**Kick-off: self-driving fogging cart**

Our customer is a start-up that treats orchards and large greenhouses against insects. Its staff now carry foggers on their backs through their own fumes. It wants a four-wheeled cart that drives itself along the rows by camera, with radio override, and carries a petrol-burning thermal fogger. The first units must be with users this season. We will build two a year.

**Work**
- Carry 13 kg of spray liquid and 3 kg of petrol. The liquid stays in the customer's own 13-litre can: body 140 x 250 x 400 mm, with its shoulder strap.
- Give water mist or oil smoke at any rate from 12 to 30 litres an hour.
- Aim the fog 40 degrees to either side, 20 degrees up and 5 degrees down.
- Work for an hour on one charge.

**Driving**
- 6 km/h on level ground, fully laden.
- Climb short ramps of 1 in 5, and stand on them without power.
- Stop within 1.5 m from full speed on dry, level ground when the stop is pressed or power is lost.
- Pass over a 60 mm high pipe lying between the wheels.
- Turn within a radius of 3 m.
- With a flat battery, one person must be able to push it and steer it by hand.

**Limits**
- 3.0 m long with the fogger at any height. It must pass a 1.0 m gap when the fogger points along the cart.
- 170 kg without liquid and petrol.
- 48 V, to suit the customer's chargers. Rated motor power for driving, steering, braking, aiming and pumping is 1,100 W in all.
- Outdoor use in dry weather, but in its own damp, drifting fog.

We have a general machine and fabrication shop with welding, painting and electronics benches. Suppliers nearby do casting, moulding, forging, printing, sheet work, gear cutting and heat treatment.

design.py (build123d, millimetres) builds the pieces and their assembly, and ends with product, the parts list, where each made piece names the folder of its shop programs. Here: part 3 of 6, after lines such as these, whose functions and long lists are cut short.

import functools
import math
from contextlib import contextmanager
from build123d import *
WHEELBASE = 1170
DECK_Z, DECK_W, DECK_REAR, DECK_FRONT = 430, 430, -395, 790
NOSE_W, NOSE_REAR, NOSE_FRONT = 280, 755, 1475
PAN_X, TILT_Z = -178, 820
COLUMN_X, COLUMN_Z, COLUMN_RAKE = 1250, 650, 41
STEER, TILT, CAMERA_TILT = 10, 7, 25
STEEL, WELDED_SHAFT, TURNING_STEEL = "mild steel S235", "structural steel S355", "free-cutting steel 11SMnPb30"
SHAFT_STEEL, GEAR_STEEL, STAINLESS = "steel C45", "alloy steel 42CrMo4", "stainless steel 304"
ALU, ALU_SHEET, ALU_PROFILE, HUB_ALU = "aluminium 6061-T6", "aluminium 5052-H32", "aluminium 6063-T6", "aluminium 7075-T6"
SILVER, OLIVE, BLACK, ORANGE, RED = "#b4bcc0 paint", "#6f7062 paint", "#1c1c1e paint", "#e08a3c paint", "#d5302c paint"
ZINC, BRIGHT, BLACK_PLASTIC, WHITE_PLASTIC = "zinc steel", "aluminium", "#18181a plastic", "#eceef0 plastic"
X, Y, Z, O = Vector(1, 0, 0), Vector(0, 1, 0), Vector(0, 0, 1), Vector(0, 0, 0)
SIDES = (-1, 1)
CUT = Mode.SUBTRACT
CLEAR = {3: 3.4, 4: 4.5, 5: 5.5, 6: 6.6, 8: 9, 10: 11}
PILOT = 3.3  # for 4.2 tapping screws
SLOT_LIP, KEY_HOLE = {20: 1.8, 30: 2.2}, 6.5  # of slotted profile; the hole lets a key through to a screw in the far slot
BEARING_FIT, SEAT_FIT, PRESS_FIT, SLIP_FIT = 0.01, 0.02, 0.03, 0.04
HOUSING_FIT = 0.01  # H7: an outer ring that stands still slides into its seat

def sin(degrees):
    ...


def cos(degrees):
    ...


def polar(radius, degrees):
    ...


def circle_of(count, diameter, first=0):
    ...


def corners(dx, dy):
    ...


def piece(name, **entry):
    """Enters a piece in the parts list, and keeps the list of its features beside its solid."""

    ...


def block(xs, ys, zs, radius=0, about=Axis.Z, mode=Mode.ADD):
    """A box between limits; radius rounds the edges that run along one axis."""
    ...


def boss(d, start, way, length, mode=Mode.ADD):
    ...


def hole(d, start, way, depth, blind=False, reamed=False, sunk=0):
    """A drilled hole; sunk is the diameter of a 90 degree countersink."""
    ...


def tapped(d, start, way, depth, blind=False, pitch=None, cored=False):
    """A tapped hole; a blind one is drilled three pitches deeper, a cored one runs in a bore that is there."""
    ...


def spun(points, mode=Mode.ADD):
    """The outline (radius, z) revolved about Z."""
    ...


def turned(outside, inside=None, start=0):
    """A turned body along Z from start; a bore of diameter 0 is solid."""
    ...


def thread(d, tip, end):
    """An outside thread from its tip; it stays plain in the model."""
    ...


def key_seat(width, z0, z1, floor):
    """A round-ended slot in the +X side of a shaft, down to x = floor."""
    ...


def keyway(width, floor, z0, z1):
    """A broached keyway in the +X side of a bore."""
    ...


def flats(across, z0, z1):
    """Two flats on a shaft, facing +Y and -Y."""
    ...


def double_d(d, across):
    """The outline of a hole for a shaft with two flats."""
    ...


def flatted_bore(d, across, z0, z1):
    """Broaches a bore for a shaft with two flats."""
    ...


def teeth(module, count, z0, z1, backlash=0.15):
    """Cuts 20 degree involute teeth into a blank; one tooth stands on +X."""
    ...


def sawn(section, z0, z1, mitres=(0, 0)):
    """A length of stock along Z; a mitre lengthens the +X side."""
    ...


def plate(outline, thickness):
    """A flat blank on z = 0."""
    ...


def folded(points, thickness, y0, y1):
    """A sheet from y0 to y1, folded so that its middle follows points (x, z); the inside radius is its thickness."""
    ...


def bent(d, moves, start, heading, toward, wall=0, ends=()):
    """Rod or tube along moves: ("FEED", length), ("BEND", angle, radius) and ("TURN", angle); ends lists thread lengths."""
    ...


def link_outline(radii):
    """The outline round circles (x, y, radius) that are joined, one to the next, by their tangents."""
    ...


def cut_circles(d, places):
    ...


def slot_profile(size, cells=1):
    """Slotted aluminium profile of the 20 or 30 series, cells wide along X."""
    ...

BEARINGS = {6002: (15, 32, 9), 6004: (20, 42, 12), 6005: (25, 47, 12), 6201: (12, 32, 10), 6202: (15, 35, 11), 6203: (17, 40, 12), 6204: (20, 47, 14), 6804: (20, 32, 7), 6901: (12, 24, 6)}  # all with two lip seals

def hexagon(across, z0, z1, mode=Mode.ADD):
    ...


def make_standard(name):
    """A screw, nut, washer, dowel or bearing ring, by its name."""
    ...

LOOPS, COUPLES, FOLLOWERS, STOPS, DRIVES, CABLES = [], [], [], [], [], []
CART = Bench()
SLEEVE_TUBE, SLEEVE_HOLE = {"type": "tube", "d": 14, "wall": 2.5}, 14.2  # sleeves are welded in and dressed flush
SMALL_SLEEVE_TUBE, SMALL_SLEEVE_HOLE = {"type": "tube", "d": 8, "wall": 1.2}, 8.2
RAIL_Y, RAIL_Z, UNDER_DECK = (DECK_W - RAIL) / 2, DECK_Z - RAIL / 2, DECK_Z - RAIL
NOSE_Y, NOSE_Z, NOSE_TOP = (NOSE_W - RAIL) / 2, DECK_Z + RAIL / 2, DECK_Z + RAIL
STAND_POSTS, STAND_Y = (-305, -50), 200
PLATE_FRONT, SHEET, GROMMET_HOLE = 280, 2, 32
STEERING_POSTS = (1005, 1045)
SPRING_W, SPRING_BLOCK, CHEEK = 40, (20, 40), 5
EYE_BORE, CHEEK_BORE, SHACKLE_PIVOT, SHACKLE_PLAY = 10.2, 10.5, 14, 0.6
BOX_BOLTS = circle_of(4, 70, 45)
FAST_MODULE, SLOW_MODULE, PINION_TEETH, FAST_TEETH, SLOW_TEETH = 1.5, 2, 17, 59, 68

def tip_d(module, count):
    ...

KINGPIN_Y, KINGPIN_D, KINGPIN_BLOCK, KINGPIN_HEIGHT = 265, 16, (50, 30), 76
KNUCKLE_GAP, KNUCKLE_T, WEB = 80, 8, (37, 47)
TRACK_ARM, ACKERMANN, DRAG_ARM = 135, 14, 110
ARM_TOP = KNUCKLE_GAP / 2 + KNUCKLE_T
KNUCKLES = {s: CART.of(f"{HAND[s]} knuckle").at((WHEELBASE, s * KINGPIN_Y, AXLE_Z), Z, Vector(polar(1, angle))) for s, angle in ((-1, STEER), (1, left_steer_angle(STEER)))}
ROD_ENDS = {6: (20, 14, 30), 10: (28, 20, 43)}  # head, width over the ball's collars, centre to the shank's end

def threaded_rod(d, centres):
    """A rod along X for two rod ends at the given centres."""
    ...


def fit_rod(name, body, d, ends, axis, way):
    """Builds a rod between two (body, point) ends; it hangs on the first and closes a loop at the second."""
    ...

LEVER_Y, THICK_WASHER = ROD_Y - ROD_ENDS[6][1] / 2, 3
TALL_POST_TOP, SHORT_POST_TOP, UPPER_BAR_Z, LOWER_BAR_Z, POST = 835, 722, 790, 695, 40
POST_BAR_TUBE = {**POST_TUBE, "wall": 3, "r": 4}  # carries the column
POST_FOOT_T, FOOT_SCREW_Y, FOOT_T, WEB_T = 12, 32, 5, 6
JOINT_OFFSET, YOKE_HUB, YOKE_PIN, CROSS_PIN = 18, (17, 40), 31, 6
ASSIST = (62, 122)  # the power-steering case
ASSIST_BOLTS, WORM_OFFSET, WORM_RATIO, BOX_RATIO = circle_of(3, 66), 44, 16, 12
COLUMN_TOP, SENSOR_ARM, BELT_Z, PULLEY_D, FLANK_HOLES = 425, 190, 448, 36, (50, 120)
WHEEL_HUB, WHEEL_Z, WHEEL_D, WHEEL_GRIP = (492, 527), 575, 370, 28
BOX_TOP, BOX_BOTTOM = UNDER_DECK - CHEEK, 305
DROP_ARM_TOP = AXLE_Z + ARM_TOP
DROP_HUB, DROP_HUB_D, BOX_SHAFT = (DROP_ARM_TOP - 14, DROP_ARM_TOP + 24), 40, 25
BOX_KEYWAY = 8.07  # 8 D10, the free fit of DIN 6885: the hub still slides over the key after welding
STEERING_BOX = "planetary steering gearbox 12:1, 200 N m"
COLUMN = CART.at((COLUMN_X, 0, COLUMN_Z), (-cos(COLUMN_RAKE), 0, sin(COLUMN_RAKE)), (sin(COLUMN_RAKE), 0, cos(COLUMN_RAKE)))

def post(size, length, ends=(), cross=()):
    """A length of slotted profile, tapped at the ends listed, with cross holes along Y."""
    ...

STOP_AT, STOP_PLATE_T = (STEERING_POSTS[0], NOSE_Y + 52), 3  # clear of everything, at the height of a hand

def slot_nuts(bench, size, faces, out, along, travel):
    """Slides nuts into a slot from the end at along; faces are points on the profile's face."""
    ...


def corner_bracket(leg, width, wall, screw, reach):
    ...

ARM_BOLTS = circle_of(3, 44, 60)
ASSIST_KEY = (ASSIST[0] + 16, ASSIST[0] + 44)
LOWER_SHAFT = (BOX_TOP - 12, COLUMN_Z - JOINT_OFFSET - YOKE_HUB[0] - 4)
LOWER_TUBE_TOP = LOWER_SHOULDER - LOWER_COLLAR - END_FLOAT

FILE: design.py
@piece("Steering box sun", bought=STEERING_BOX, material="steel", finish="steel", grams=200)
def make_steering_box_sun():
    with BuildPart() as sun:
        turned([(14, BOX_TOP - 28), (34, BOX_TOP - 24.2), (26, BOX_TOP + 10)], start=BOX_BOTTOM + 25.1)
        extrude(double_d(15.05, 11.1).moved(Pos(0, 0, LOWER_SHAFT[0] - 2)), 30, dir=Z, mode=CUT)
    return sun.part


@piece("Steering box carrier", bought=STEERING_BOX, material="steel", finish="steel", grams=800)
def make_steering_box_carrier():
    end = DROP_HUB[0] + 0.5
    with BuildPart() as carrier:
        turned([(BOX_SHAFT - SLIP_FIT, DROP_HUB[1]), (30, BOX_BOTTOM + 10.2), (56, BOX_BOTTOM + 25)], start=end)
        for x, y in circle_of(3, 36):
            boss(21, (x, y, BOX_BOTTOM + 24), Z, 40)  # planets
        block((8.5, 15.5), (-3.98, 3.98), (end + 0.7, DROP_HUB[1] - 0.8), 3.9, Axis.X)  # its key, DIN 6885 A 8 x 7 x 36
        tapped(8, (0, 0, end), Z, 20)
    return carrier.part


@piece("Drop arm", material=STEEL, finish=BLACK)
def make_drop_arm():
    with BuildPart() as arm:
        with BuildSketch() as outline:
            add(link_outline([(0, 0, 30), (DRAG_ARM, 0, 14)]))
            Circle(DROP_HUB_D / 2 + 0.1, mode=CUT)
            cut_circles(EYE_BORE, [(DRAG_ARM, 0)])
        plate(outline, KNUCKLE_T)
    return arm.part


@piece("Drop arm hub", material=WELDED_SHAFT, finish=BLACK)
def make_drop_arm_hub():
    with BuildPart() as hub:
        turned([(DROP_HUB_D, DROP_ARM_TOP), (DROP_HUB_D + 4, DROP_HUB[1])], [(BOX_SHAFT, DROP_HUB[1])], DROP_HUB[0])
        keyway(BOX_KEYWAY, 15.8, *DROP_HUB)
    return hub.part


@piece("Drop arm washer", bought="shaft end washer 9 x 34 x 3", material="steel", finish=ZINC, grams=20)
def make_drop_arm_washer():
    with BuildPart() as washer:
        spun([(4.5, 0), (17, 0), (17, 3), (4.5, 3)])
    return washer.part


@piece("Tie rod", material=STEEL, finish=BLACK)
def make_tie_rod():
    return threaded_rod(10, 2 * (KINGPIN_Y - ACKERMANN))

@piece("Drag link", material=STEEL, finish=BLACK)
def make_drag_link():
    return threaded_rod(10, math.hypot(COLUMN_X - WHEELBASE, KINGPIN_Y))


def fit_column():
    with CART.group("steering posts", Z, 20):  # TIG-welded
        bars = [CART.put("Post bar", (x, 0, z), Y, X, way=Z) for x, z in zip(STEERING_POSTS, (UPPER_BAR_Z, LOWER_BAR_Z))]
        for s in SIDES:
            posts = [CART.put(name, (x, s * NOSE_Y, 0), way=Y * s, weld=[bar]) for x, name, bar in zip(STEERING_POSTS, ("Tall post", "Short post"), bars)]
            CART.put("Post foot", (0, s * NOSE_Y, NOSE_TOP + POST_FOOT_T / 2), X, Z, way=-Z, weld=posts)
        CART.put("Stop plate", (STOP_AT[0], 0, TALL_POST_TOP), weld=posts[:1])
    CART.screws("Cap screw M8x40", [(x, s * NOSE_Y, DECK_Z) for x in STEERING_POSTS for s in SIDES], -Z)
    CART.put("Stop button", (*STOP_AT, TALL_POST_TOP + STOP_PLATE_T), travel=45)
    CART.put("Panel nut", (*STOP_AT, TALL_POST_TOP), -Z, travel=45)
    shaft, middle = COLUMN.of("steering column"), sum(ASSIST) / 2
    worm = COLUMN.of("assist rotor").at((-WORM_OFFSET, 0, middle), Y)
    with CART.group("column", X, 40):
        tube = COLUMN.put("Column tube")
        COLUMN.put("Column flange", (0, 0, ASSIST[1]), way=-Z, weld=[tube])
        COLUMN.put("Column head", weld=[tube])
        web = CART.put("Column web", (COLUMN_X, WEB_T / 2, COLUMN_Z), -Y, X, way=-Z, weld=[tube])
        for x, bar_z in zip(STEERING_POSTS, (UPPER_BAR_Z, LOWER_BAR_Z)):
            CART.put("Column foot", (x + POST / 2, 0, bar_z), X, Y, way=-X, travel=15, weld=[web])
        with COLUMN.group("column shaft", Z, COLUMN_TOP):
            spindle = shaft.put("Column shaft")
            shaft.put("Long key", (5.5, 0, sum(ASSIST_KEY) / 2), X, Z, travel=10, press=[spindle])
            COLUMN.bearing(6002, (0, 0, COLUMN_TOP - 9), Z, shaft.body, spindle, travel=115)
        COLUMN.put("Assist case", way=-Z, travel=95)
        wheel = shaft.put("Assist wheel", along_with=True)
        motor = worm.of("chassis").put("Assist motor", along_with=True)
        rotor = worm.put("Assist rotor", along_with=True)
        COLUMN.screws("Hex bolt M6x16", [(x, y, ASSIST[1] + 6) for x, y in ASSIST_BOLTS])
    for x, bar_z in zip(STEERING_POSTS, (UPPER_BAR_Z, LOWER_BAR_Z)):
        for s in SIDES:
            CART.put("Cap screw M6x16", (x + POST / 2 - POST_BAR_TUBE["wall"], s * FOOT_SCREW_Y, bar_z), -X, travel=POST + 20)
            CART.put("Lock nut M6", (x + POST / 2 + FOOT_T, s * FOOT_SCREW_Y, bar_z), X, travel=12)
    shaft.hinge("steering", "chassis", (0, 0, COLUMN_TOP - 4), range=[stop["at"] for stop in STOPS])
    worm.hinge("assist rotor", "chassis")
    COUPLES.append({"follows": "assist rotor", "drive": "steering", "ratio": WORM_RATIO, "between": [rotor, wheel], "unit": True})
    DRIVES.append({"joint": "steering", "by": [motor, rotor], "rated": 12, "peak": 16, "speed": 360})  # the bridge's 18 A keep it within the box's 200 N m

    sensor = COLUMN.of("steering sensor").at((-SENSOR_ARM, 0, COLUMN_TOP))
    COLUMN.put("Sensor arm", (0, 0, COLUMN_TOP), x=Y, travel=130)
    COLUMN.screws("Button screw M4x10", [(x, y, COLUMN_TOP + 3) for x, y in ARM_BOLTS])
    sensor.of("chassis").put("Steering sensor", way=-Z)
    sensor.put("Sensor shaft", along_with=True)
    sensor.of("chassis").put("Sensor nut", (0, 0, 3), travel=30)
    pulleys = []
    for bench, name, origin, radius, travel in ((sensor, "Sensor pulley", BELT_Z - COLUMN_TOP, 6.35 / 2, 25), (shaft, "Column pulley", BELT_Z, 7.48, 95)):
        pulleys.append(bench.put(name, (0, 0, origin), travel=travel))
        bench.put("Set screw M4x6", (radius + 6, 0, origin - 9), X, travel=10)
    belt = COLUMN.put("Sensor belt", (-SENSOR_ARM / 2, 0, BELT_Z), in_place="wound")  # endless: slipped over the pulleys with the sensor slack
    sensor.hinge("steering sensor", "chassis")
    COUPLES.append({"follows": "steering sensor", "drive": "steering", "between": pulleys, "belt": belt})
    hub = shaft.put("Wheel spokes")
    for name in ("Wheel rim", "Horn pad"):
        shaft.put(name, along_with=True)
    shaft.put("Dowel 6x40", (-20, 0, WHEEL_HUB[0] + 12), X, travel=45, press=[spindle, hub])

    lower = CART.of("lower shaft").at((COLUMN_X, 0, 0), Z, Y)
    upper_cross, lower_cross = COLUMN.point(0, 0, JOINT_OFFSET), Vector(COLUMN_X, 0, COLUMN_Z - JOINT_OFFSET)
    along = (upper_cross - lower_cross).normalized()
    across = Y.cross(along)
    yoke = shaft.put("Joint yoke", (0, 0, JOINT_OFFSET), x=Y, way=-Z, travel=25)
    lower_yoke = lower.put("Joint yoke", (0, 0, lower_cross.Z), -Z, along_with=True)
    CART.of("joint middle").put("Joint middle", lower_cross, along, across, along_with=True)
    for body, centre in (("upper cross", upper_cross), ("lower cross", lower_cross)):
        CART.of(body).put("Joint cross", centre, along, across, along_with=True)
    shaft.put("Dowel 6x30", (0, -15, JOINT_OFFSET + YOKE_PIN), Y, travel=35, press=[spindle, yoke])
    upright = lower.of("chassis")
    with upright.group("lower tube", path=[X * 60, Z * 60, X * NOSE_W]):
        tube = upright.put("Lower tube")
        upright.put("Lower tube foot", (0, 0, UNDER_DECK), way=-Z, weld=[tube])
        upright.put("Lower bush", (0, 0, LOWER_TUBE_TOP), travel=25, press=[tube])
    lower_spindle = lower.put("Lower shaft", way=-Z, travel=LOWER_SHAFT[1] - BOX_TOP + 5)
    lower.put("Dowel 6x30", (-15, 0, lower_cross.Z - YOKE_PIN), X, travel=35, press=[lower_spindle, lower_yoke])
    CART.of("upper cross").hinge("upper cross", shaft.body, upper_cross, Y)
    CART.of("joint middle").hinge("joint middle", "upper cross", upper_cross, across)
    CART.of("lower cross").hinge("lower cross", "joint middle", lower_cross, across)
    lower.hinge("lower shaft", "chassis", (0, 0, LOWER_TUBE_TOP - 10))
    for s in SIDES:
        CART.of("lower cross").loop(lower.body, lower_cross + Y * s * 13.5, Y)

    drop = CART.of("drop arm").at((COLUMN_X, 0, 0), Z, Vector(polar(1, STEER)))
    CART.put("Steering box", (COLUMN_X, 0, 0), way=-Z, travel=30)
    sun = lower.put("Steering box sun", along_with=True)
    carrier = drop.put("Steering box carrier", along_with=True)
    for x, y in BOX_BOLTS:
        CART.put("Hex bolt M8x25", (COLUMN_X + x, y, UNDER_DECK + CHEEK), path=[Z * 80, Y * math.copysign(NOSE_W, y)])
    with drop.group("drop arm", -Z, 42):
        drop_hub = drop.put("Drop arm hub")
        drop.put("Drop arm", (0, 0, DROP_ARM_TOP - KNUCKLE_T), way=-Z, travel=20, weld=[drop_hub])
    drop.put("Drop arm washer", (0, 0, DROP_HUB[0]), -Z, travel=10)
    drop.screws("Hex bolt M8x20", [(0, 0, DROP_HUB[0] - 3)], -Z)
    drop.hinge("drop arm", "chassis", (0, 0, BOX_BOTTOM - 30))
    COUPLES.append({"follows": "drop arm", "drive": "lower shaft", "ratio": 1 / BOX_RATIO, "between": [carrier, sun], "unit": True})
    collar, right = ROD_ENDS[10][1] / 2, KNUCKLES[-1]
    drag = [(drop.body, drop.point(DRAG_ARM, 0, DROP_ARM_TOP + collar)), (right.body, right.point(DRAG_ARM, 0, ARM_TOP + collar))]
    tie = [(KNUCKLES[s].body, KNUCKLES[s].point(-TRACK_ARM, -s * ACKERMANN, collar - KNUCKLE_GAP / 2)) for s in SIDES]
    for name, ends, way in (("Drag link", drag, X), ("Tie rod", tie, -X)):
        fit_rod(name, name.lower(), 10, ends, Z, way)
        for body, p in ends:
            CART.of(body).screws("Hex bolt M10x45", [p + Z * collar], grip=2 * collar + KNUCKLE_T)


# ---------------------------------------------------------------- Fogger stand

STAND, PLATE_TOP, STAND_TOP = 30, DECK_Z + SHEET, 650
STAND_RAIL_Z, STAND_BARS = STAND_TOP - STAND / 2, (-250, -220, -100)
STAND_RAIL_START = STAND_POSTS[0] + STAND / 2
BACK_REST, BACK_REST_SCREWS = (600, 860), (615, 637)
POST_SPACER, POST_SPACER_Z = 40, sum(BACK_REST_SCREWS) / 2  # square bar
BACK_REST_OUT, BACK_REST_BACK = 73, 20  # from the stand post
POST_SPACER_SINK = 14  # takes an ISO 10642 M6 head just under the face
PAN_BEAM = {"type": "box", "w": 50, "h": 25, "wall": 2, "r": 3}
BEAM_TOP = STAND_TOP + PAN_BEAM["h"]
PUMP_X, PUMP_FOOT_Z = 10, (484, 504)
BRACKET_T, BRACKET_SCREW = 4, 21


@piece("Stand post", material=ALU_PROFILE, finish=BRIGHT)
def make_stand_post():
    return post(STAND, STAND_TOP - PLATE_TOP, [0], [STAND_RAIL_Z - PLATE_TOP])


@piece("Stand rail", material=ALU_PROFILE, finish=BRIGHT)
def make_stand_rail():
    return post(STAND, STAND_POSTS[1] - STAND_POSTS[0] - STAND, [0, 1], [x - STAND_RAIL_START for x in STAND_BARS])


@piece("Stand bar", material=ALU_PROFILE, finish=BRIGHT)
def make_stand_bar():
    return post(STAND, 2 * STAND_Y - STAND, [0, 1])


@piece("Post extension", material=ALU_PROFILE, finish=BRIGHT)
def make_post_extension():
    with BuildPart() as part:
        sawn(slot_profile(STAND), *BACK_REST)
        for z in BACK_REST_SCREWS:
            hole(CLEAR[6], (0, STAND / 2, z), -Y, STAND)
    return part.part


@piece("Post spacer", material=ALU, finish=BRIGHT)
def make_post_spacer():
    """Holds the post extension outside the sweep of the fogger's shield and cradle."""
    with BuildPart() as spacer:
        sawn({"type": "rect", "w": POST_SPACER, "h": POST_SPACER}, 0, BACK_REST_OUT)
        for z in BACK_REST_SCREWS:
            x, y = BACK_REST_BACK / 2, z - POST_SPACER_Z
            hole(CLEAR[6], (x, y, 0), Z, BACK_REST_OUT / 2)
            hole(CLEAR[6], (x, y, BACK_REST_OUT), -Z, BACK_REST_OUT / 2, sunk=POST_SPACER_SINK)
            tapped(6, (-x, y, BACK_REST_OUT), -Z, 14, blind=True)
    return spacer.part


@piece("Stand bracket", bought="cast corner bracket 35 x 35 for 30 mm profile", material="aluminium", finish=BRIGHT, grams=26)
def make_stand_bracket():
    return corner_bracket(35, 28, BRACKET_T, 6, BRACKET_SCREW)


GEAR_MOTOR_BOLTS = corners(36, 36)


@piece("Pan beam", material=STEEL, finish="#b2b3a2 paint")
def make_pan_beam():
    half = PAN_BEAM["h"] / 2
    with BuildPart() as beam:
        sawn(PAN_BEAM, -DECK_W / 2, DECK_W / 2)
        for d, x, z in [(25, 0, 0), *((SLEEVE_HOLE, 0, s * STAND_Y) for s in SIDES), *((SMALL_SLEEVE_HOLE, x, z) for x, z in GEAR_MOTOR_BOLTS)]:
            hole(d, (x, half, z), -Y, 2 * half)
    return beam.part


def fit_stand():
    """Blind joints: the head of each end screw slides into the slot of the next profile, and is tightened through its key hole."""
    inset = STAND / 2 - SLOT_LIP[STAND]
    with CART.group("stand", Z, 20):
        for x in STAND_BARS:
            CART.put("Stand bar", (x, STAND / 2 - STAND_Y, STAND_RAIL_Z), Y, X, way=Z)
        for s in SIDES:
            CART.screws("Button screw M8x20", [(x, s * (STAND_Y - inset), STAND_RAIL_Z) for x in STAND_BARS], Y * s)
            CART.put("Stand rail", (STAND_RAIL_START, s * STAND_Y, STAND_RAIL_Z), X, Z, travel=220)
            slot_nuts(CART, STAND, [(PAN_X, s * STAND_Y, STAND_TOP)], Z, X, 140)
            for x, out in zip(STAND_POSTS, SIDES):
                corner = Vector(x - out * STAND / 2, s * STAND_Y, STAND_TOP - STAND)
                on_rail, on_post = corner - X * out * BRACKET_SCREW, corner - Z * BRACKET_SCREW
                slot_nuts(CART, STAND, [on_rail], -Z, X * out, 40)
                CART.screws("Button screw M8x20", [(x - out * inset, s * STAND_Y, STAND_RAIL_Z)], X * out)
                CART.put("Stand post", (x, s * STAND_Y, PLATE_TOP), Z, Y, way=-Z, travel=STAND + 5)
                slot_nuts(CART, STAND, [on_post], X * -out, -Z, STAND_TOP - PLATE_TOP)
                if s < 0 < out:
                    slot_nuts(CART, STAND, [(x + STAND / 2, -STAND_Y, z) for z in PUMP_FOOT_Z], X, -Z, 100)
                    slot_nuts(CART, STAND, [(x, -STAND_Y - STAND / 2, z) for z in BACK_REST_SCREWS], -Y, Z, 80)
                CART.put("Stand bracket", corner, -Z, X * -out, way=Y * s)
                CART.screws("Button screw M6x12", [on_rail - Z * BRACKET_T], -Z)
                CART.screws("Button screw M6x12", [on_post - X * out * BRACKET_T], X * -out)
    CART.screws("Cap screw M8x45", [(x, s * STAND_Y, UNDER_DECK) for x in STAND_POSTS for s in SIDES], -Z)
    rest_x, face = STAND_POSTS[1] - BACK_REST_BACK, -STAND_Y - STAND / 2 - BACK_REST_OUT
    heads = face + (POST_SPACER_SINK - 2.24 * 6) / 2
    CART.put("Post spacer", (rest_x + BACK_REST_BACK / 2, face + BACK_REST_OUT, POST_SPACER_Z), -Y, X)
    CART.screws("Sunk screw M6x80", [(STAND_POSTS[1], heads, z) for z in BACK_REST_SCREWS], -Y)
    CART.put("Post extension", (rest_x, face - STAND / 2, 0), way=-Y)
    for z in BACK_REST_SCREWS:
        CART.put("Thick washer", (rest_x, face - STAND, z), -Y, travel=10)
        CART.screws("Button screw M6x45", [(rest_x, face - STAND - THICK_WASHER, z)], -Y)


# ---------------------------------------------------------------- Pan and tilt mount

POST_TOP, SPINDLE_TOP, YOKE_T, YOKE_BASE_T, YOKE_HALF = 735, 775, 4, 6, 40
SPINDLE_D, SPINDLE_COLLAR, MOTOR_FLATS = 20, 23.5, (10, 7)
SLIP_D, SLIP_W, SPINDLE_END = 18, 16, SPINDLE_TOP + YOKE_BASE_T + 0.2
SPINDLE_BOLTS = circle_of(4, 36, 45)
PAN_RANGE, DOG_W, DOG_TOP = 45, 20, POST_TOP + 8  # two dogs on the post run in recesses of the hub, and end the pan
RECESS_TOP, RECESS_CORE, RECESS_CORNER = DOG_TOP + 1, 24, 2.5
TILT_MODULE, SECTOR_TEETH, SECTOR_SPAN, PINION_ANGLE = 2, 83, (-48, 4), -29
PINION_AT = polar(TILT_MODULE * (PINION_TEETH + SECTOR_TEETH) / 2, PINION_ANGLE)
SECTOR_Y, LUG_Y, SECTOR_BOLTS, LUG_BOLTS = 49, (55, 65), ((-14, 30), (14, 30)), (-16, 16)
SECTOR_DOWELS, RING_SHOULDER, PIVOT_END = ((0, -19), (0, 32)), 22, LUG_Y[0] + BEARINGS[6901][2]
CRADLE, CRADLE_W, CRADLE_X, CRADLE_HALF = 6, 56, (-180, 205), 120
CRADLE_TOP = CRADLE_W + CRADLE
MOUNT_MOTOR = "self-locking worm gear motor 12 V 25 W, 10 N m at 6 rpm, with potentiometer and travel limits"
PAN = CART.of("pan").at((PAN_X, 0, 0))
FOGGER = PAN.of("fogger").at((0, 0, TILT_Z), (sin(TILT), 0, cos(TILT)), (cos(TILT), 0, -sin(TILT)))


@piece("Mount motor", bought=MOUNT_MOTOR, material="zinc", finish="#3c3c42 paint", grams=720)
def make_mount_motor():
    with BuildPart() as motor:
        block((-26, 50), (-26, 26), (-36, 0), 6)
        boss(35, (50, 0, -18), X, 65)
        boss(10.1, O, -Z, 28, CUT)
        for x, y in GEAR_MOTOR_BOLTS:
            tapped(5, (x, y, 0), -Z, 14)
    return motor.part


@piece("Mount motor shaft", bought=MOUNT_MOTOR, material="steel", finish="steel", grams=28)
def make_mount_motor_shaft():
    with BuildPart() as shaft:
        turned([(MOTOR_FLATS[0], 25)], start=-27.8)
        flats(MOTOR_FLATS[1], 8, 25)
    return shaft.part


@piece("Pan post", material=ALU, finish="#3a3432 paint")
def make_pan_post():
    with BuildPart() as part:
        turned([(66, BEAM_TOP + 8), (38, DOG_TOP)], [(32 + HOUSING_FIT, BEAM_TOP + 7), (28, POST_TOP - 7), (32 + HOUSING_FIT, DOG_TOP)], BEAM_TOP)
        flats(DOG_W, POST_TOP, DOG_TOP)
        for x, y in GEAR_MOTOR_BOLTS:
            hole(CLEAR[5], (x, y, BEAM_TOP + 8), -Z, 8)
    return part.part


@piece("Pan spindle", material=SHAFT_STEEL, finish="steel")
def make_pan_spindle():
    with BuildPart() as spindle:
        turned([(SPINDLE_COLLAR, BEAM_TOP), (SPINDLE_D + BEARING_FIT, POST_TOP), (SPINDLE_D - SLIP_FIT, SPINDLE_TOP - SLIP_W - 1), (SLIP_D, SPINDLE_END)], start=STAND_TOP + 11)
        key_seat(MOTOR_FLATS[1] + 0.1, STAND_TOP, STAND_TOP + 30, -12.5)  # slot for the motor's tongue
        tapped(8, (0, 0, SPINDLE_END), -Z, 14, blind=True)
    return spindle.part


@piece("Tolerance ring", bought="tolerance ring 18 x 20 x 16, slips at 18 N m", material="spring steel", finish="steel", grams=3)
def make_tolerance_ring():
    """Drives the yoke. It slips just above the motor's peak, so a knock on the barrel spares the worm."""
    with BuildPart() as ring:
        spun([(d / 2, z) for d, z in ((SLIP_D - PRESS_FIT, 0), (SPINDLE_D + PRESS_FIT, 0), (SPINDLE_D + PRESS_FIT, SLIP_W), (SLIP_D - PRESS_FIT, SLIP_W))])  # its waves are left out
    return ring.part


@piece("Wide washer", bought="washer ISO 7093, 8.4 x 24 x 2", material="steel", finish=ZINC, grams=6)
def make_wide_washer():
    with BuildPart() as washer:
        spun([(4.2, 0), (12, 0), (12, 2), (4.2, 2)])
    return washer.part


@piece("Yoke hub", material=ALU, finish=ORANGE)
def make_yoke_hub():
    with BuildPart() as hub:
        turned([(SPINDLE_COLLAR, POST_TOP + 2), (50, SPINDLE_TOP)], [(SPINDLE_D, SPINDLE_TOP)], POST_TOP)
        with BuildSketch(mode=Mode.PRIVATE) as recess:
            flank = [Vector(reach, DOG_W / 2).rotate(Axis.Z, PAN_RANGE) for reach in (0, 60)]
            Polygon(*[(p.X, -p.Y) for p in flank], *[(p.X, p.Y) for p in flank[::-1]], align=None)
            Circle(RECESS_CORE / 2, mode=CUT)
            fillet(recess.vertices().group_by(Axis.X)[0], RECESS_CORNER)
        with BuildSketch(Plane.XY.offset(POST_TOP)) as recesses:
            with PolarLocations(0, 2):
                add(recess.sketch)
        extrude(recesses.sketch, RECESS_TOP - POST_TOP, mode=CUT)
        for x, y in SPINDLE_BOLTS:
            tapped(6, (x, y, SPINDLE_TOP), -Z, 12, blind=True)
    return hub.part


@piece("Yoke base", material=STEEL, finish=ORANGE)
def make_yoke_base():
    with BuildPart() as part:
        with BuildSketch() as outline:
            with Locations((-19, 0)):
                Rectangle(94, 2 * YOKE_HALF)
            Circle(SLIP_D / 2 + 0.1, mode=CUT)
            cut_circles(CLEAR[6], SPINDLE_BOLTS)
        plate(outline, YOKE_BASE_T)
    return part.part


@piece("Yoke cheek", material=STEEL, finish=ORANGE)
def make_yoke_cheek():
    with BuildPart() as part:
        with BuildSketch() as outline:
            Polygon((-76, -49), (30, -49), (66, -79), (118, -79), (118, -18), (34, -12), (20, 22), (-24, 38), (-76, 38), align=None)
            fillet(outline.vertices(), 14)
            cut_circles(12.1, [(0, 0), PINION_AT])
            cut_circles(16, [(-50, 10)])
            cut_circles(CLEAR[5], [(PINION_AT[0] + x, PINION_AT[1] + y) for x, y in GEAR_MOTOR_BOLTS])
        plate(outline, YOKE_T)
    return part.part


@piece("Tilt pivot", material=TURNING_STEEL, finish=ZINC)
def make_tilt_pivot():
    with BuildPart() as pivot:
        turned([(12, YOKE_HALF + YOKE_T), (15.5, LUG_Y[0]), (11.99, PIVOT_END)], [(8.2, PIVOT_END)], YOKE_HALF + 0.4)
    return pivot.part


PIVOT_WASHER = 4  # under the nut, it spans the pivot's seat in the cheek


@piece("Pivot washer", bought="heavy washer DIN 7349, 8.4 x 21 x 4, 200 HV", material="steel", finish=ZINC, grams=9)
def make_pivot_washer():
    with BuildPart() as washer:
        spun([(4.2, 0), (10.5, 0), (10.5, PIVOT_WASHER), (4.2, PIVOT_WASHER)])
    return washer.part


@piece("Cradle lug", material=ALU, finish=ORANGE)
def make_cradle_lug():
    thickness = LUG_Y[1] - LUG_Y[0]
    with BuildPart() as lug:
        with BuildSketch() as outline:
            Circle(26)
            Rectangle(52, CRADLE_W, align=(Align.CENTER, Align.MIN))
        plate(outline, thickness)
        hole(24 - BEARING_FIT, (0, 0, thickness), -Z, thickness, reamed=True)
        for x, y in SECTOR_BOLTS:
            hole(CLEAR[5], (x, y, thickness), -Z, thickness)
        for x, y in SECTOR_DOWELS:
            hole(CROSS_PIN, (x, y, thickness), -Z, thickness, reamed=True)
        for x in LUG_BOLTS:
            tapped(5, (x, CRADLE_W, thickness / 2), -Y, 13, blind=True)
    return lug.part


@piece("Tilt sector", material=GEAR_STEEL, finish=ORANGE)
def make_tilt_sector():
    tip, thickness = tip_d(TILT_MODULE, SECTOR_TEETH) / 2, LUG_Y[0] - SECTOR_Y
    with BuildPart() as sector:
        with BuildSketch() as outline:
            with BuildLine():
                ThreePointArc(*(polar(tip, a) for a in (SECTOR_SPAN[0], sum(SECTOR_SPAN) / 2, SECTOR_SPAN[1])))
                Polyline(polar(tip, SECTOR_SPAN[1]), polar(tip - 12, SECTOR_SPAN[1]), (24, 40), (-24, 40), (-24, -20), polar(tip - 12, SECTOR_SPAN[0]), polar(tip, SECTOR_SPAN[0]))
            make_face()
            Circle(RING_SHOULDER / 2, mode=CUT)
            cut_circles(22, [polar(50, sum(SECTOR_SPAN) / 2)])
        plate(outline, thickness)
        for x, y in SECTOR_BOLTS:
            tapped(5, (x, y, thickness), -Z, thickness)
        for x, y in SECTOR_DOWELS:
            hole(CROSS_PIN, (x, y, thickness), -Z, thickness, reamed=True)
        teeth(TILT_MODULE, SECTOR_TEETH, 0, thickness)
    return sector.part


@piece("Lug plate", material=ALU, finish=ORANGE)
def make_lug_plate():
    """Backs the left bearing, as the sector backs the right one."""
    thickness = LUG_Y[0] - SECTOR_Y
    with BuildPart() as part:
        with BuildSketch() as outline:
            with Locations((0, 10)):
                RectangleRounded(44, 56, 8)
            Circle(RING_SHOULDER / 2, mode=CUT)
        plate(outline, thickness)
        for x, y in SECTOR_BOLTS:
            tapped(5, (x, y, thickness), -Z, thickness)
    return part.part


@piece("Tilt pinion", material=GEAR_STEEL, finish="#c9a877 paint")
def make_tilt_pinion():
    with BuildPart() as pinion:
        turned([(tip_d(TILT_MODULE, PINION_TEETH), 16), (26, 26)], [(MOTOR_FLATS[1], 26)], 8)
        flatted_bore(*(size + 0.05 for size in MOTOR_FLATS), 8, 26)
        tapped(5, (0, 13, 21), -Y, 10)
        teeth(TILT_MODULE, PINION_TEETH, 8, 16)
    return pinion.part


# ---------------------------------------------------------------- Fogger; x along the barrel and z up from the tilt axis

BARREL_W, OUTLET, JACKET_END, GUARD, GUARD_D, JACKET_D = 246, -994, 110, (-824, -283), 88, 66
GUARD_COLUMNS, GUARD_PITCH, GUARD_SLOT = 14, 26, (19, 6.4)
GUARD_BANDS, GUARD_T = (-520, -420), 0.8
PIPE_D, PIPE_END, CONE, CHAMBER_D, HEAD = 30, -960, (-30, 20), 57, (150, 200)
NECK_X, NECK_TOP, HEAD_FLAT, VALVE_BOLTS = 169, 310, 26, circle_of(4, 51, 45)
TRAY_X, TRAY_TOP = (-280, 48), 102
TRAY_FLOOR = CRADLE_TOP + SHEET
BULKHEADS, BULKHEAD_FLANGE, BULKHEAD_BOLT, HOOD_W, HOOD_HALF = (-279, 47), 28, (17, 30), 333, 46
FUEL_X, FUEL_Y, FUEL_TOP, FUEL_NECK, FUEL_BOLTS = (-240, 45), (60, 127), 303, (15, -93), ((-130, -26), (0, -26))
FUEL_BOTTOM = TRAY_FLOOR + SHEET
TANK_SHIELD_W, TANK_SHIELD_GAP = (150, 300), 6  # it reaches below the skirt; only the tank's lowest third still sees the jacket
SHIELD_PLAN, SHIELD_W = [(50, -116), (68, -148), (203, -148), (239, -100), (239, 0)], (92, 298)
PILLARS, STAY_BOLTS, STAY_SCREW = ((78, -100), (78, 100)), ((184, -18), (184, 18)), (218, 0)
LIQUID_VALVE, FUEL_VALVE = (-260, -84), (222, -58)
IGNITER_SCREWS, CELL_SCREWS, PRIMER_SCREWS = ((-242, -6), (-215, -6)), ((-120, -4), (-20, -4)), ((-185, 36), (5, 36))
PRIMER_Y, PRIMER_W = 12, 374
OVER_TRAY = [Z * 45, Y * 2 * CRADLE_HALF]  # the way in for nuts under the barrel
POLISHED = "stainless steel"

# The engine is fast at its head only. Hot, the pipe grows 8 mm at the mist nozzle: the spiders slide, and the nozzles move across their windows
WINDOWS, WINDOW_D, WINDOW_ANGLE, GROWTH = [GUARD[0] + 36 + row * GUARD_PITCH for row in (4, 13)], 22, 270, 8  # mist, smoke
NOZZLES, NOZZLE_Y, MIST_DROP = [z + GROWTH / 2 for z in WINDOWS], -55, 22
SPIDERS, SPIDER_ARMS, SPIDER_T = (sum(WINDOWS) / 2, PIPE_END + 60), 3, 2
BOSS, BOSS_SPIGOT = 10, 10
LIQUID_TAIL, PETROL_TAIL, LIQUID_HOSE, PETROL_HOSE = 6, 3.5, 8, 5  # the hoses' bores are 5.5 and 3
FUEL_VENT, TAP_Z, FLAME_SWITCH = (FUEL_X[0] + 18, FUEL_NECK[1]), NECK_TOP - 25, (-215, 92)
TRAY_HOLE = (-120, 74)


def guard_slots():
    """(angle from the seam, place along the barrel) of each slot."""
    first, count = GUARD[0] + 36, (GUARD[1] - GUARD[0] - 60) // GUARD_PITCH + 1
    slots = [((k + 0.5) * 360 / GUARD_COLUMNS, first + (row + k % 2 / 2) * GUARD_PITCH) for k in range(GUARD_COLUMNS) for row in range(count)]
    return [(angle, z) for angle, z in slots if angle != WINDOW_ANGLE or z not in WINDOWS]


GASKET, GASKET_SQUEEZE = 0.5, 0.08
BULKHEAD_BOLTS = [[(x - s * BULKHEAD_BOLT[0], side * BULKHEAD_BOLT[1]) for side in SIDES] for x, s in zip(BULKHEADS, SIDES)]
VALVE_SCREWS, HOSE_WAY = (-12, 12), (GROMMET_HOLE, (-10, 14))


@piece("Cradle plate", material=ALU, finish="#dba868 paint")
def make_cradle_plate():
    with BuildPart() as part:
        with BuildSketch() as outline:
            with Locations((sum(CRADLE_X) / 2, 0)):
                RectangleRounded(CRADLE_X[1] - CRADLE_X[0], 2 * CRADLE_HALF, 15)
            cut_circles(CLEAR[6], [*BULKHEAD_BOLTS[1], *FUEL_BOLTS, *PILLARS, *STAY_BOLTS])
            cut_circles(HOSE_WAY[0] + 6, [HOSE_WAY[1]])
            with Locations((-110, 45), (128, 0)):
                RectangleRounded(70, 100, 12, mode=CUT)
        plate(outline, CRADLE)
        for x, y in corners(2 * LUG_BOLTS[1], sum(LUG_Y)):
            hole(CLEAR[5], (x, y, CRADLE), -Z, CRADLE, sunk=11.2)
    return part.part


@piece("Fogger tray", material=ALU_SHEET, finish=BRIGHT)
def make_fogger_tray():
    """Runs along Y; +X is the right-hand side."""
    left, right, floor = CRADLE_HALF - SHEET / 2, FUEL_Y[1] + 3 + SHEET / 2, CRADLE_TOP + SHEET / 2
    with BuildPart() as tray:
        folded([(-left, TRAY_TOP), (-left, floor), (right, floor), (right, TRAY_TOP)], SHEET, *TRAY_X)
        for x, y in [*BULKHEAD_BOLTS[0], *BULKHEAD_BOLTS[1], *FUEL_BOLTS]:
            boss(CLEAR[6], (-y, x, CRADLE_TOP), Z, SHEET, CUT)
        boss(HOSE_WAY[0], (-HOSE_WAY[1][1], HOSE_WAY[1][0], CRADLE_TOP), Z, SHEET, CUT)
        for x, y in (LIQUID_VALVE, FLAME_SWITCH):
            for screw in VALVE_SCREWS:
                boss(CLEAR[4], (screw - y, x, CRADLE_TOP), Z, SHEET, CUT)
        boss(CLEAR[6], (right + SHEET / 2, *TRAY_HOLE), -X, SHEET, CUT)
    return tray.part


@piece("Bulkhead", material=STAINLESS, finish=POLISHED)
def make_bulkhead():
    foot, top = TRAY_FLOOR + 0.75, HOOD_W - 0.75
    with BuildPart() as part:
        folded([(BULKHEAD_FLANGE, foot), (0, foot), (0, top), (BULKHEAD_FLANGE, top)], 1.5, 2 - HOOD_HALF, HOOD_HALF - 2)
        boss(JACKET_D + 0.2, (-1, 0, BARREL_W), X, 2, CUT)
        for s in SIDES:
            boss(CLEAR[6], (BULKHEAD_BOLT[0], s * BULKHEAD_BOLT[1], TRAY_FLOOR), Z, 1.5, CUT)
        boss(PILOT, (BULKHEAD_BOLT[0], 0, HOOD_W), -Z, 1.5, CUT)
    return part.part


@piece("Cooling jacket", material=STAINLESS, finish="chrome")
def make_cooling_jacket():
    with BuildPart() as tube:
        sawn({"type": "tube", "d": JACKET_D, "wall": 0.8}, OUTLET, JACKET_END)
        for z in WINDOWS:
            hole(WINDOW_D, (0, -JACKET_D / 2, z), Y, 4)
    return tube.part


@piece("Barrel guard", material=STAINLESS, finish=POLISHED)
def make_barrel_guard():
    """Rolled from perforated sheet; the welded seam lies on +X."""
    with BuildPart() as guard:
        spun([(GUARD_D / 2 - GUARD_T, GUARD[0]), (GUARD_D / 2, GUARD[0]), (GUARD_D / 2, GUARD[1]), (GUARD_D / 2 - GUARD_T, GUARD[1])])
        with BuildSketch(*[Plane((*polar(GUARD_D / 2 - 2, a), z), x_dir=Z, z_dir=Vector(polar(1, a))) for a, z in guard_slots()]):
            SlotOverall(*GUARD_SLOT)
        extrude(amount=3, mode=CUT)
        for z in WINDOWS:
            boss(WINDOW_D, (0, 0, z), Vector(polar(1, WINDOW_ANGLE)), GUARD_D, CUT)
    return guard.part


def ring_plate(outside, inside, eye=False):
    with BuildPart() as ring:
        with BuildSketch() as outline:
            Circle(outside / 2)
            if eye:
                add(link_outline([(0, 0, 24), (0, outside / 2 + 22, 12)]))
                cut_circles(16, [(0, outside / 2 + 22)])
            Circle(inside / 2, mode=CUT)
        plate(outline, 3 if outside > GUARD_D else 1.5)
    return ring.part


@piece("Guard ring", material=STAINLESS, finish=POLISHED)
def make_guard_ring():
    return ring_plate(GUARD_D - 1.8, JACKET_D + 0.2)


@piece("Guard band", material=STAINLESS, finish=POLISHED)
def make_guard_band():
    return ring_plate(GUARD_D + 8, GUARD_D + 0.2)


@piece("Sling eye", material=STAINLESS, finish=POLISHED)
def make_sling_eye():
    return ring_plate(GUARD_D + 8, GUARD_D + 0.2, eye=True)


@piece("Resonance pipe", material=STAINLESS, finish=POLISHED)
def make_resonance_pipe():
    with BuildPart() as tube:
        sawn({"type": "tube", "d": PIPE_D, "wall": 1}, PIPE_END, CONE[0])
        for z in NOZZLES:
            hole(BOSS_SPIGOT + 0.2, (0, -PIPE_D / 2, z), Y, 3)
    return tube.part


@piece("Weld boss", material=STAINLESS, finish=POLISHED)
def make_weld_boss():
    with BuildPart() as part:
        turned([(BOSS_SPIGOT, 0), (13, BOSS)], start=-2)
        tapped(8, (0, 0, BOSS), -Z, BOSS + 2)
    return part.part


@piece("Nozzle", bought="screw-in dosing nozzle M8 for pulse-jet foggers, with swivel elbow and olive for 6 mm pipe", material="stainless steel", finish=POLISHED, grams=24, threads=[{"male": True, "d": 8, "pitch": 1.25, "from": [0, 0, 0], "to": [0, 0, -13]}])
def make_nozzle():
    """Its elbow points along X."""
    elbow = -NOZZLE_Y - PIPE_D / 2 - BOSS
    with BuildPart() as nozzle:
        turned([(8, 0), (10, elbow + 6)], start=-13)
        hexagon(10, elbow - 10, elbow - 6)
        boss(11, (0, 0, elbow), X, 16)
        boss(4, (0, 0, -13), Z, elbow + 15, CUT)  # its jet is left out
        boss(4, (0, 0, elbow), X, 4, CUT)
        boss(LIQUID_TAIL, (4, 0, elbow), X, 12, CUT)
    return nozzle.part

@piece("Pipe spider", material=STAINLESS, finish=POLISHED)
def make_pipe_spider():
    """Centres the pipe, and slides in the jacket."""
    with BuildPart() as spider:
        with BuildSketch() as outline:
            Circle(PIPE_D / 2 + 5)
            with PolarLocations(0, SPIDER_ARMS):
                Rectangle(JACKET_D / 2, 8, align=(Align.MIN, Align.CENTER))
            Circle(JACKET_D / 2 - 1.3, mode=Mode.INTERSECT)
            Circle(PIPE_D / 2 + 0.1, mode=CUT)
        plate(outline, SPIDER_T)
    return spider.part


@piece("Chamber cone", material=STAINLESS, finish=POLISHED)
def make_chamber_cone():
    with BuildPart() as cone:
        turned([(PIPE_D + 2, CONE[0] + 4), (PIPE_D + 2, CONE[1] - 14, CHAMBER_D + 1), (CHAMBER_D + 1, CONE[1])], [(PIPE_D - 4, CONE[0] + 5), (PIPE_D - 4, CONE[1] - 13, CHAMBER_D - 5), (CHAMBER_D - 5, CONE[1])], CONE[0])
    return cone.part


@piece("Chamber", material=STAINLESS, finish=POLISHED)
def make_chamber():
    with BuildPart() as tube:
        sawn({"type": "tube", "d": CHAMBER_D, "wall": 2}, CONE[1], HEAD[0])
    return tube.part


@piece("Chamber head", material=STAINLESS, finish=POLISHED)
def make_chamber_head():
    with BuildPart() as head:
        turned([(60, HEAD[1])], [(38, HEAD[1] - 16), (0, HEAD[1])], HEAD[0])
        flats(2 * HEAD_FLAT, HEAD[0] + 3, HEAD[1])
        hole(22, (0, HEAD_FLAT, NECK_X), -Y, 12)
        tapped(14, (0, -HEAD_FLAT, NECK_X), Y, 9, pitch=1.25)  # spark plug M14 x 1.25
        for s in SIDES:
            tapped(6, (s * 15, 0, HEAD[1]), -Z, 10.2, blind=True)
    return head.part


@piece("Intake neck", material=STAINLESS, finish=POLISHED)
def make_intake_neck():
    foot = BARREL_W + HEAD_FLAT
    with BuildPart() as neck:
        turned([(21.8, foot), (26, NECK_TOP - 13), (62, NECK_TOP)], [(17, NECK_TOP - 10), (40, NECK_TOP)], foot - 5)
        for x, y in VALVE_BOLTS:
            tapped(4, (x, y, NECK_TOP), -Z, 13)
        tapped(6, (0, 13, TAP_Z), -Y, 5)
    return neck.part


@piece("Pressure tap", bought="check valve M6 with bleed and hose tail, for pulse-jet foggers", material="stainless steel", finish=POLISHED, grams=12, threads=[{"male": True, "d": 6, "pitch": 1, "from": [0, 0, 0], "to": [0, 0, -5]}])
def make_pressure_tap():
    """Turns the engine's pulses into a steady pressure, which bleeds away a second after a flame-out."""
    with BuildPart() as tap:
        turned([(6, 0), (10, 28), (PETROL_TAIL, 36)], start=-5)
        hexagon(10, 2, 8)
        boss(2, (0, 0, -5), Z, 41, CUT)
    return tap.part


def valve_disc(d, thickness, ports=None, bolts=()):
    with BuildPart() as disc:
        with BuildSketch() as outline:
            Circle(d / 2)
            Circle(2.1, mode=CUT)
            for size, places in ((ports, circle_of(8, 22)), (CLEAR[4], bolts)):
                if size and places:
                    cut_circles(size, places)
        plate(outline, thickness)
    return disc.part


@piece("Valve plate", material=STAINLESS, finish=POLISHED)
def make_valve_plate():
    return valve_disc(62, 1.5, 6, VALVE_BOLTS)


@piece("Valve diaphragm", bought="PTFE-glass intake diaphragm for pulse-jet foggers, 31 x 0.3", material="PTFE", finish="#c9b48a plastic", grams=0.5)
def make_valve_diaphragm():
    return valve_disc(31, 0.3)


@piece("Valve spacer", bought="stainless washer 4.3 x 9 x 1.6", material="stainless steel", finish=POLISHED, grams=0.6)
def make_valve_spacer():
    return valve_disc(9, 1.6)


@piece("Valve screw", bought="ISO7380 M4x10 A2", material="stainless steel", finish=POLISHED)
def make_valve_screw():
    return make_standard("Button screw M4x10")


@piece("Valve nut", bought="all-metal lock nut ISO 7042 M4, stainless A2", material="stainless steel", finish=POLISHED, grams=1)
def make_valve_nut():
    with BuildPart() as nut:
        hexagon(7, 0, 4.2)
        tapped(4, O, Z, 4.2)
    return nut.part


@piece("Intake gasket", bought="fibre flange gasket 62 x 40 x 0.5", material="aramid fibre", finish="#5a6a58 plastic", grams=1.5)
def make_intake_gasket():
    with BuildPart() as gasket:
        with BuildSketch() as outline:
            Circle(31)
            Circle(20, mode=CUT)
            cut_circles(CLEAR[4], VALVE_BOLTS)
        plate(outline, GASKET)
    return gasket.part


@piece("Valve stop", material=STAINLESS, finish=POLISHED)
def make_valve_stop():
    return valve_disc(31, 1.5, 4)


@piece("Carburettor", bought="diaphragm carburettor for pulse-jet foggers", material="aluminium", finish=BRIGHT, grams=190, threads=[{"male": True, "d": 32, "pitch": 1.5, "from": [0, 0, 42], "to": [0, 0, 30]}])
def make_carburettor():
    with BuildPart() as body:
        spun([(15, 0), (31, 0), (31, 4), (19, 4), (19, 30), (16, 30), (16, 42), (12, 42), (8, 22), (15, 6)])
        boss(24, (0, -17, 17), -Y, 16)  # metering chamber
        boss(PETROL_TAIL, (0, -33, 17), -Y, 8)
        boss(PETROL_TAIL, (-17, 0, 22), -X, 12)
        for x, y in VALVE_BOLTS:
            boss(CLEAR[4], (x, y, 0), Z, 4, CUT)
    return body.part


@piece("Air filter", bought="screw-on air filter 104 mm, M32 x 1.5", material="PP", finish="#2b4fb0 plastic", grams=70)
def make_air_filter():
    with BuildPart() as cap:
        with BuildSketch(Plane.XZ) as section:
            Polygon((15, 0), (24, 0), (52, 16), (52, 42), (0, 46), (0, 42), (48, 38), (48, 18), (15, 12), align=None)
            fillet(section.vertices().sort_by_distance((52, 42, 0))[0], 9)
        revolve(axis=Axis.Z)
        tapped(32, O, Z, 12, pitch=1.5)
        for x, y in circle_of(8, 76):
            boss(9, (x, y, 0), Z, 20, CUT)
    return cap.part


@piece("Spark plug", bought="spark plug M14 x 1.25, short reach", material="steel", finish=WHITE_PLASTIC, grams=40, threads=[{"male": True, "d": 14, "pitch": 1.25, "from": [0, 0, 0], "to": [0, 0, -9.5]}])
def make_spark_plug():
    with BuildPart() as plug:
        turned([(3, -9.5), (14, 0), (19, 6), (11, 40), (6, 48)], start=-13)
        hexagon(19, 6, 14)
    return plug.part


@piece("Engine stay", material=STAINLESS, finish=POLISHED)
def make_engine_stay():
    web, foot, top = HEAD[1] + 0.75, CRADLE_TOP + 0.75, SHIELD_W[1] - 0.75
    with BuildPart() as stay:
        folded([(web - 28, foot), (web, foot), (web, top), (web + 28, top)], 1.5, -30, 30)
        for x, y in STAY_BOLTS:
            boss(CLEAR[6], (x, y, CRADLE_TOP), Z, 1.5, CUT)
        for s in SIDES:
            boss(CLEAR[6], (HEAD[1], s * 15, BARREL_W), X, 1.5, CUT)
        boss(PILOT, (*STAY_SCREW, SHIELD_W[1]), -Z, 1.5, CUT)
    return stay.part


@piece("Engine bolt", bought="serrated flange bolt DIN 6921 M6 x 10, stainless A2", material="stainless steel", finish=POLISHED, grams=6, threads=[{"male": True, "d": 6, "pitch": 1, "from": [0, 0, 0], "to": [0, 0, -10]}])
def make_engine_bolt():
    """The teeth under its flange lock it: the chamber head is too hot for thread locker."""
    with BuildPart() as bolt:
        spun([(0, -10), (2.5, -10), (3, -9.5), (3, 0), (7.1, 0), (7.1, 1.1), (4.5, 2), (0, 2)])  # its teeth are left out
        hexagon(10, 1, 6.6)
    return bolt.part


@piece("Mist pipe", material=STAINLESS, finish=POLISHED)
def make_mist_pipe():
    with BuildPart() as pipe:
        down = Vector(cos(MIST_DROP), 0, -sin(MIST_DROP))
        bent(LIQUID_TAIL, [("FEED", 111), ("BEND", MIST_DROP, 15), ("FEED", 266)], Vector(NOZZLES[0], NOZZLE_Y, BARREL_W) + down * 4, down, down.cross(Y), wall=1)
    return pipe.part


@piece("Smoke pipe", material=STAINLESS, finish=POLISHED)
def make_smoke_pipe():
    with BuildPart() as pipe:
        sawn({"type": "tube", "d": LIQUID_TAIL, "wall": 1}, NOZZLES[1] + 4, -300)
    return pipe.part


@piece("Engine hood", material=STAINLESS, finish=POLISHED)
def make_engine_hood():
    """Runs along Y; its long skirt, on +X, shields the fuel tank from the jacket."""
    with BuildPart() as hood:
        folded([(-HOOD_HALF, HOOD_W - 64), (-HOOD_HALF, HOOD_W + 0.5), (HOOD_HALF, HOOD_W + 0.5), (HOOD_HALF, HOOD_W - 130)], 1, TRAY_X[0] - 2, TRAY_X[1])
        for x, s in zip(BULKHEADS, SIDES):
            boss(CLEAR[4], (0, x - s * BULKHEAD_BOLT[0], HOOD_W), Z, 1, CUT)
        for x, y in (*IGNITER_SCREWS, *CELL_SCREWS, *PRIMER_SCREWS):
            boss(PILOT, (-y, x, HOOD_W), Z, 1, CUT)
    return hood.part


@piece("Fuel tank shell", material=STAINLESS, finish=POLISHED)
def make_fuel_tank_shell():
    """Runs along Y; +X is the right-hand side."""
    inner, outer, bottom, top = FUEL_Y[0] + 0.4, FUEL_Y[1] - 0.8, FUEL_BOTTOM + 0.4, FUEL_TOP - 0.4
    with BuildPart() as shell:
        folded([(outer, bottom), (inner, bottom), (inner, top), (outer, top)], 0.8, FUEL_X[0] + 0.8, FUEL_X[1] - 0.8)
        for d, (x, y) in ((26, FUEL_NECK), (BOSS_SPIGOT, FUEL_VENT)):
            boss(d + 0.2, (-y, x, FUEL_TOP), -Z, 1, CUT)
    return shell.part


def panel(width, height, thickness):
    with BuildPart() as part:
        with BuildSketch() as outline:
            Rectangle(width, height)
        plate(outline, thickness)
    return part.part


@piece("Fuel tank end", material=STAINLESS, finish=POLISHED)
def make_fuel_tank_end():
    return panel(FUEL_Y[1] - FUEL_Y[0] - 0.8, FUEL_TOP - FUEL_BOTTOM, 0.8)


@piece("Fuel tank face", material=STAINLESS, finish="#d8b81e paint")
def make_fuel_tank_face():
    return panel(FUEL_X[1] - FUEL_X[0], FUEL_TOP - FUEL_BOTTOM, 0.8)


@piece("Tank shield", material=STAINLESS, finish=POLISHED)
def make_tank_shield():
    """A second sheet between jacket and fuel tank, with air on both sides."""
    return panel(FUEL_X[1] - FUEL_X[0], TANK_SHIELD_W[1] - TANK_SHIELD_W[0], 0.8)


@piece("Tank shield spacer", material=STAINLESS, finish=POLISHED)
def make_tank_shield_spacer():
    """Welded to the shield, and then through the hood's skirt from inside."""
    with BuildPart() as spacer:
        sawn({"type": "round", "d": 8}, 0, TANK_SHIELD_GAP)
    return spacer.part


@piece("Fuel tank foot", material=STAINLESS, finish=POLISHED)
def make_fuel_tank_foot():
    with BuildPart() as part:
        with BuildSketch() as outline:
            with Locations((-65, -62)):
                RectangleRounded(160, 100, 5)
            cut_circles(CLEAR[6], FUEL_BOLTS)
        plate(outline, SHEET)
    return part.part


@piece("Filler neck", material=STAINLESS, finish=POLISHED)
def make_filler_neck():
    with BuildPart() as neck:
        turned([(26, 0), (30, 20)], [(22, 20)], -3)
        thread(30, 20, 8)
    return neck.part


@piece("Fuel cap", bought="sealed screw fuel cap M30 x 1.5 with gasket and pick-up", material="PA6", finish="#4a463c plastic", grams=24)
def make_fuel_cap():
    with BuildPart() as cap:
        turned([(38, 28), (PETROL_TAIL, 36)], start=10)
        tapped(30, (0, 0, 10), Z, 10, pitch=1.5)
        pick_up = FUEL_BOTTOM - FUEL_TOP + 6
        boss(6, (0, 0, pick_up), Z, 21 - pick_up)
        boss(2, (0, 0, pick_up), Z, 36 - pick_up, CUT)
    return cap.part


@piece("Fuel vent", bought="petrol tank vent M8 with roll-over float valve", material="brass", finish="nickel", grams=14, threads=[{"male": True, "d": 8, "pitch": 1.25, "from": [0, 0, 0], "to": [0, 0, -8]}])
def make_fuel_vent():
    """It stands at the end that is far from the engine, where the air gathers as the barrel rises."""
    with BuildPart() as vent:
        turned([(8, 0), (13, 16)], start=-8)
        hexagon(13, 0, 5)
        boss(3, (0, 0, -8), Z, 22, CUT)
        boss(1.5, (0, 0, 12), -X, 7, CUT)
    return vent.part


@piece("Shield side", material=STAINLESS, finish=POLISHED)
def make_shield_side():
    """Stands along Y."""
    half = (SHIELD_W[1] - SHIELD_W[0]) / 2
    with BuildPart() as shield:
        folded(SHIELD_PLAN, 0.8, -half, half)
        for plane, columns in ((Plane((0, 0, SHIELD_PLAN[1][1])), (104, 170)), (Plane((SHIELD_PLAN[-1][0], 0, 0), x_dir=Z, z_dir=X), (-50,))):
            with BuildSketch(plane):
                with Locations(*[(x, 17 * row) for x in columns for row in range(-5, 6)]):
                    Rectangle(36, 9)
            extrude(amount=1, both=True, mode=CUT)
    return shield.part


@piece("Shield lid", material=STAINLESS, finish=POLISHED)
def make_shield_lid():
    half = [(x + (x > NECK_X), y - 1) for x, y in SHIELD_PLAN[:-1]]
    with BuildPart() as lid:
        with BuildSketch() as outline:
            Polygon(*half, *[(x, -y) for x, y in half[::-1]], align=None)
            cut_circles(66, [(NECK_X, 0)])
            cut_circles(CLEAR[6], PILLARS)
            cut_circles(CLEAR[4], [STAY_SCREW, *((FUEL_VALVE[0], FUEL_VALVE[1] + y) for y in VALVE_SCREWS)])
        plate(outline, 1)
    return lid.part


@piece("Shield pillar", material=ALU, finish=BRIGHT)
def make_shield_pillar():
    with BuildPart() as pillar:
        sawn({"type": "round", "d": 12}, CRADLE_TOP, SHIELD_W[1])
        tapped(6, (0, 0, CRADLE_TOP), Z, 17, blind=True)
        tapped(6, (0, 0, SHIELD_W[1]), -Z, 15, blind=True)
    return pillar.part


def hose_unit(reach, height, coil, tail, ports):
    """A valve or switch on two screws; ports are the root and the way of each hose tail."""
    with BuildPart() as valve:
        block((-14, 14), (-20, reach), (0, height), 4)
        boss(27, (0, 0, height), Z, coil)
        for root, way in ports:
            boss(tail, root, way, 8)
        for y in VALVE_SCREWS:
            tapped(4, (0, y, 0), Z, 9)
    return valve.part


@piece("Liquid valve", bought="solenoid valve 12 V 6 W, 4 mm bore, shut without current, with a hand changeover to two outlets", material="PA6", finish=BLACK_PLASTIC, grams=150)
def make_liquid_valve():
    return hose_unit(34, 54, 34, LIQUID_TAIL, [((0, 34, 30), Y), ((-7, 27, 54), Z), ((7, 27, 54), Z)])


@piece("Fuel valve", bought="petrol solenoid valve 12 V 3 W, shut without current", material="PA6", finish=BLACK_PLASTIC, grams=50)
def make_fuel_valve():
    return hose_unit(20, 16, 12, PETROL_TAIL, [((0, s * 20, 8), Y * s) for s in SIDES])


@piece("Flame switch", bought="pressure switch 12 V, closes above 50 mbar", material="PA6", finish=BLACK_PLASTIC, grams=35)
def make_flame_switch():
    """It is closed only while the engine runs."""
    return hose_unit(20, 22, 10, PETROL_TAIL, [((14, 0, 14), X)])


def eared_box(xs, ys, height, screws, radius=3):
    """A case on z = 0 with a lug for each screw."""
    with BuildPart() as case:
        block(xs, ys, (0, height), radius)
        for x, y in screws:
            inside = min(max(x, xs[0] + 7), xs[1] - 7), min(max(y, ys[0] + 7), ys[1] - 7)
            with BuildSketch():
                add(link_outline([(x, y, 6), (*inside, 6)]))
                cut_circles(CLEAR[4], [(x, y)])
            extrude(amount=2, dir=Z)
    return case.part


@piece("Igniter", bought="spark igniter 6 V with start button", material="aluminium", finish="#c8d4e0 paint", grams=90)
def make_igniter():
    return eared_box((-282, -205), (-46, -13), 28, IGNITER_SCREWS)


@piece("Cell holder", bought="holder with four 1.5 V C cells", material="aluminium", finish="#9fb6cc paint", grams=340)
def make_cell_holder():
    return eared_box((-170, 105), (-45, -11), 28, CELL_SCREWS)


PRIMER = "hand primer pump 26 x 100"


@piece("Primer barrel", bought=PRIMER, material="aluminium", finish=POLISHED, grams=170)
def make_primer_barrel():
    with BuildPart() as pump:
        boss(26, (-240, PRIMER_Y, PRIMER_W), X, 345)
        boss(PETROL_TAIL, (97, PRIMER_Y, PRIMER_W), -Z, 19)
        for x, y in PRIMER_SCREWS:
            block((x - 8, x + 8), (4, y + 7), (HOOD_W + 1, HOOD_W + 3))
            block((x - 8, x + 8), (4, 20), (HOOD_W + 1, PRIMER_W))
            boss(CLEAR[4], (x, y, HOOD_W), Z, 4, CUT)
        boss(22, (-230, PRIMER_Y, PRIMER_W), X, 110, CUT)
        boss(8.1, (-240, PRIMER_Y, PRIMER_W), X, 10, CUT)
    return pump.part


@piece("Primer plunger", bought=PRIMER, material="PA6", finish=BLACK_PLASTIC, grams=50)
def make_primer_plunger():
    with BuildPart() as plunger:
        turned([(28, -241), (8, -130), (21.9, -120)], start=-306)
    return plunger.part
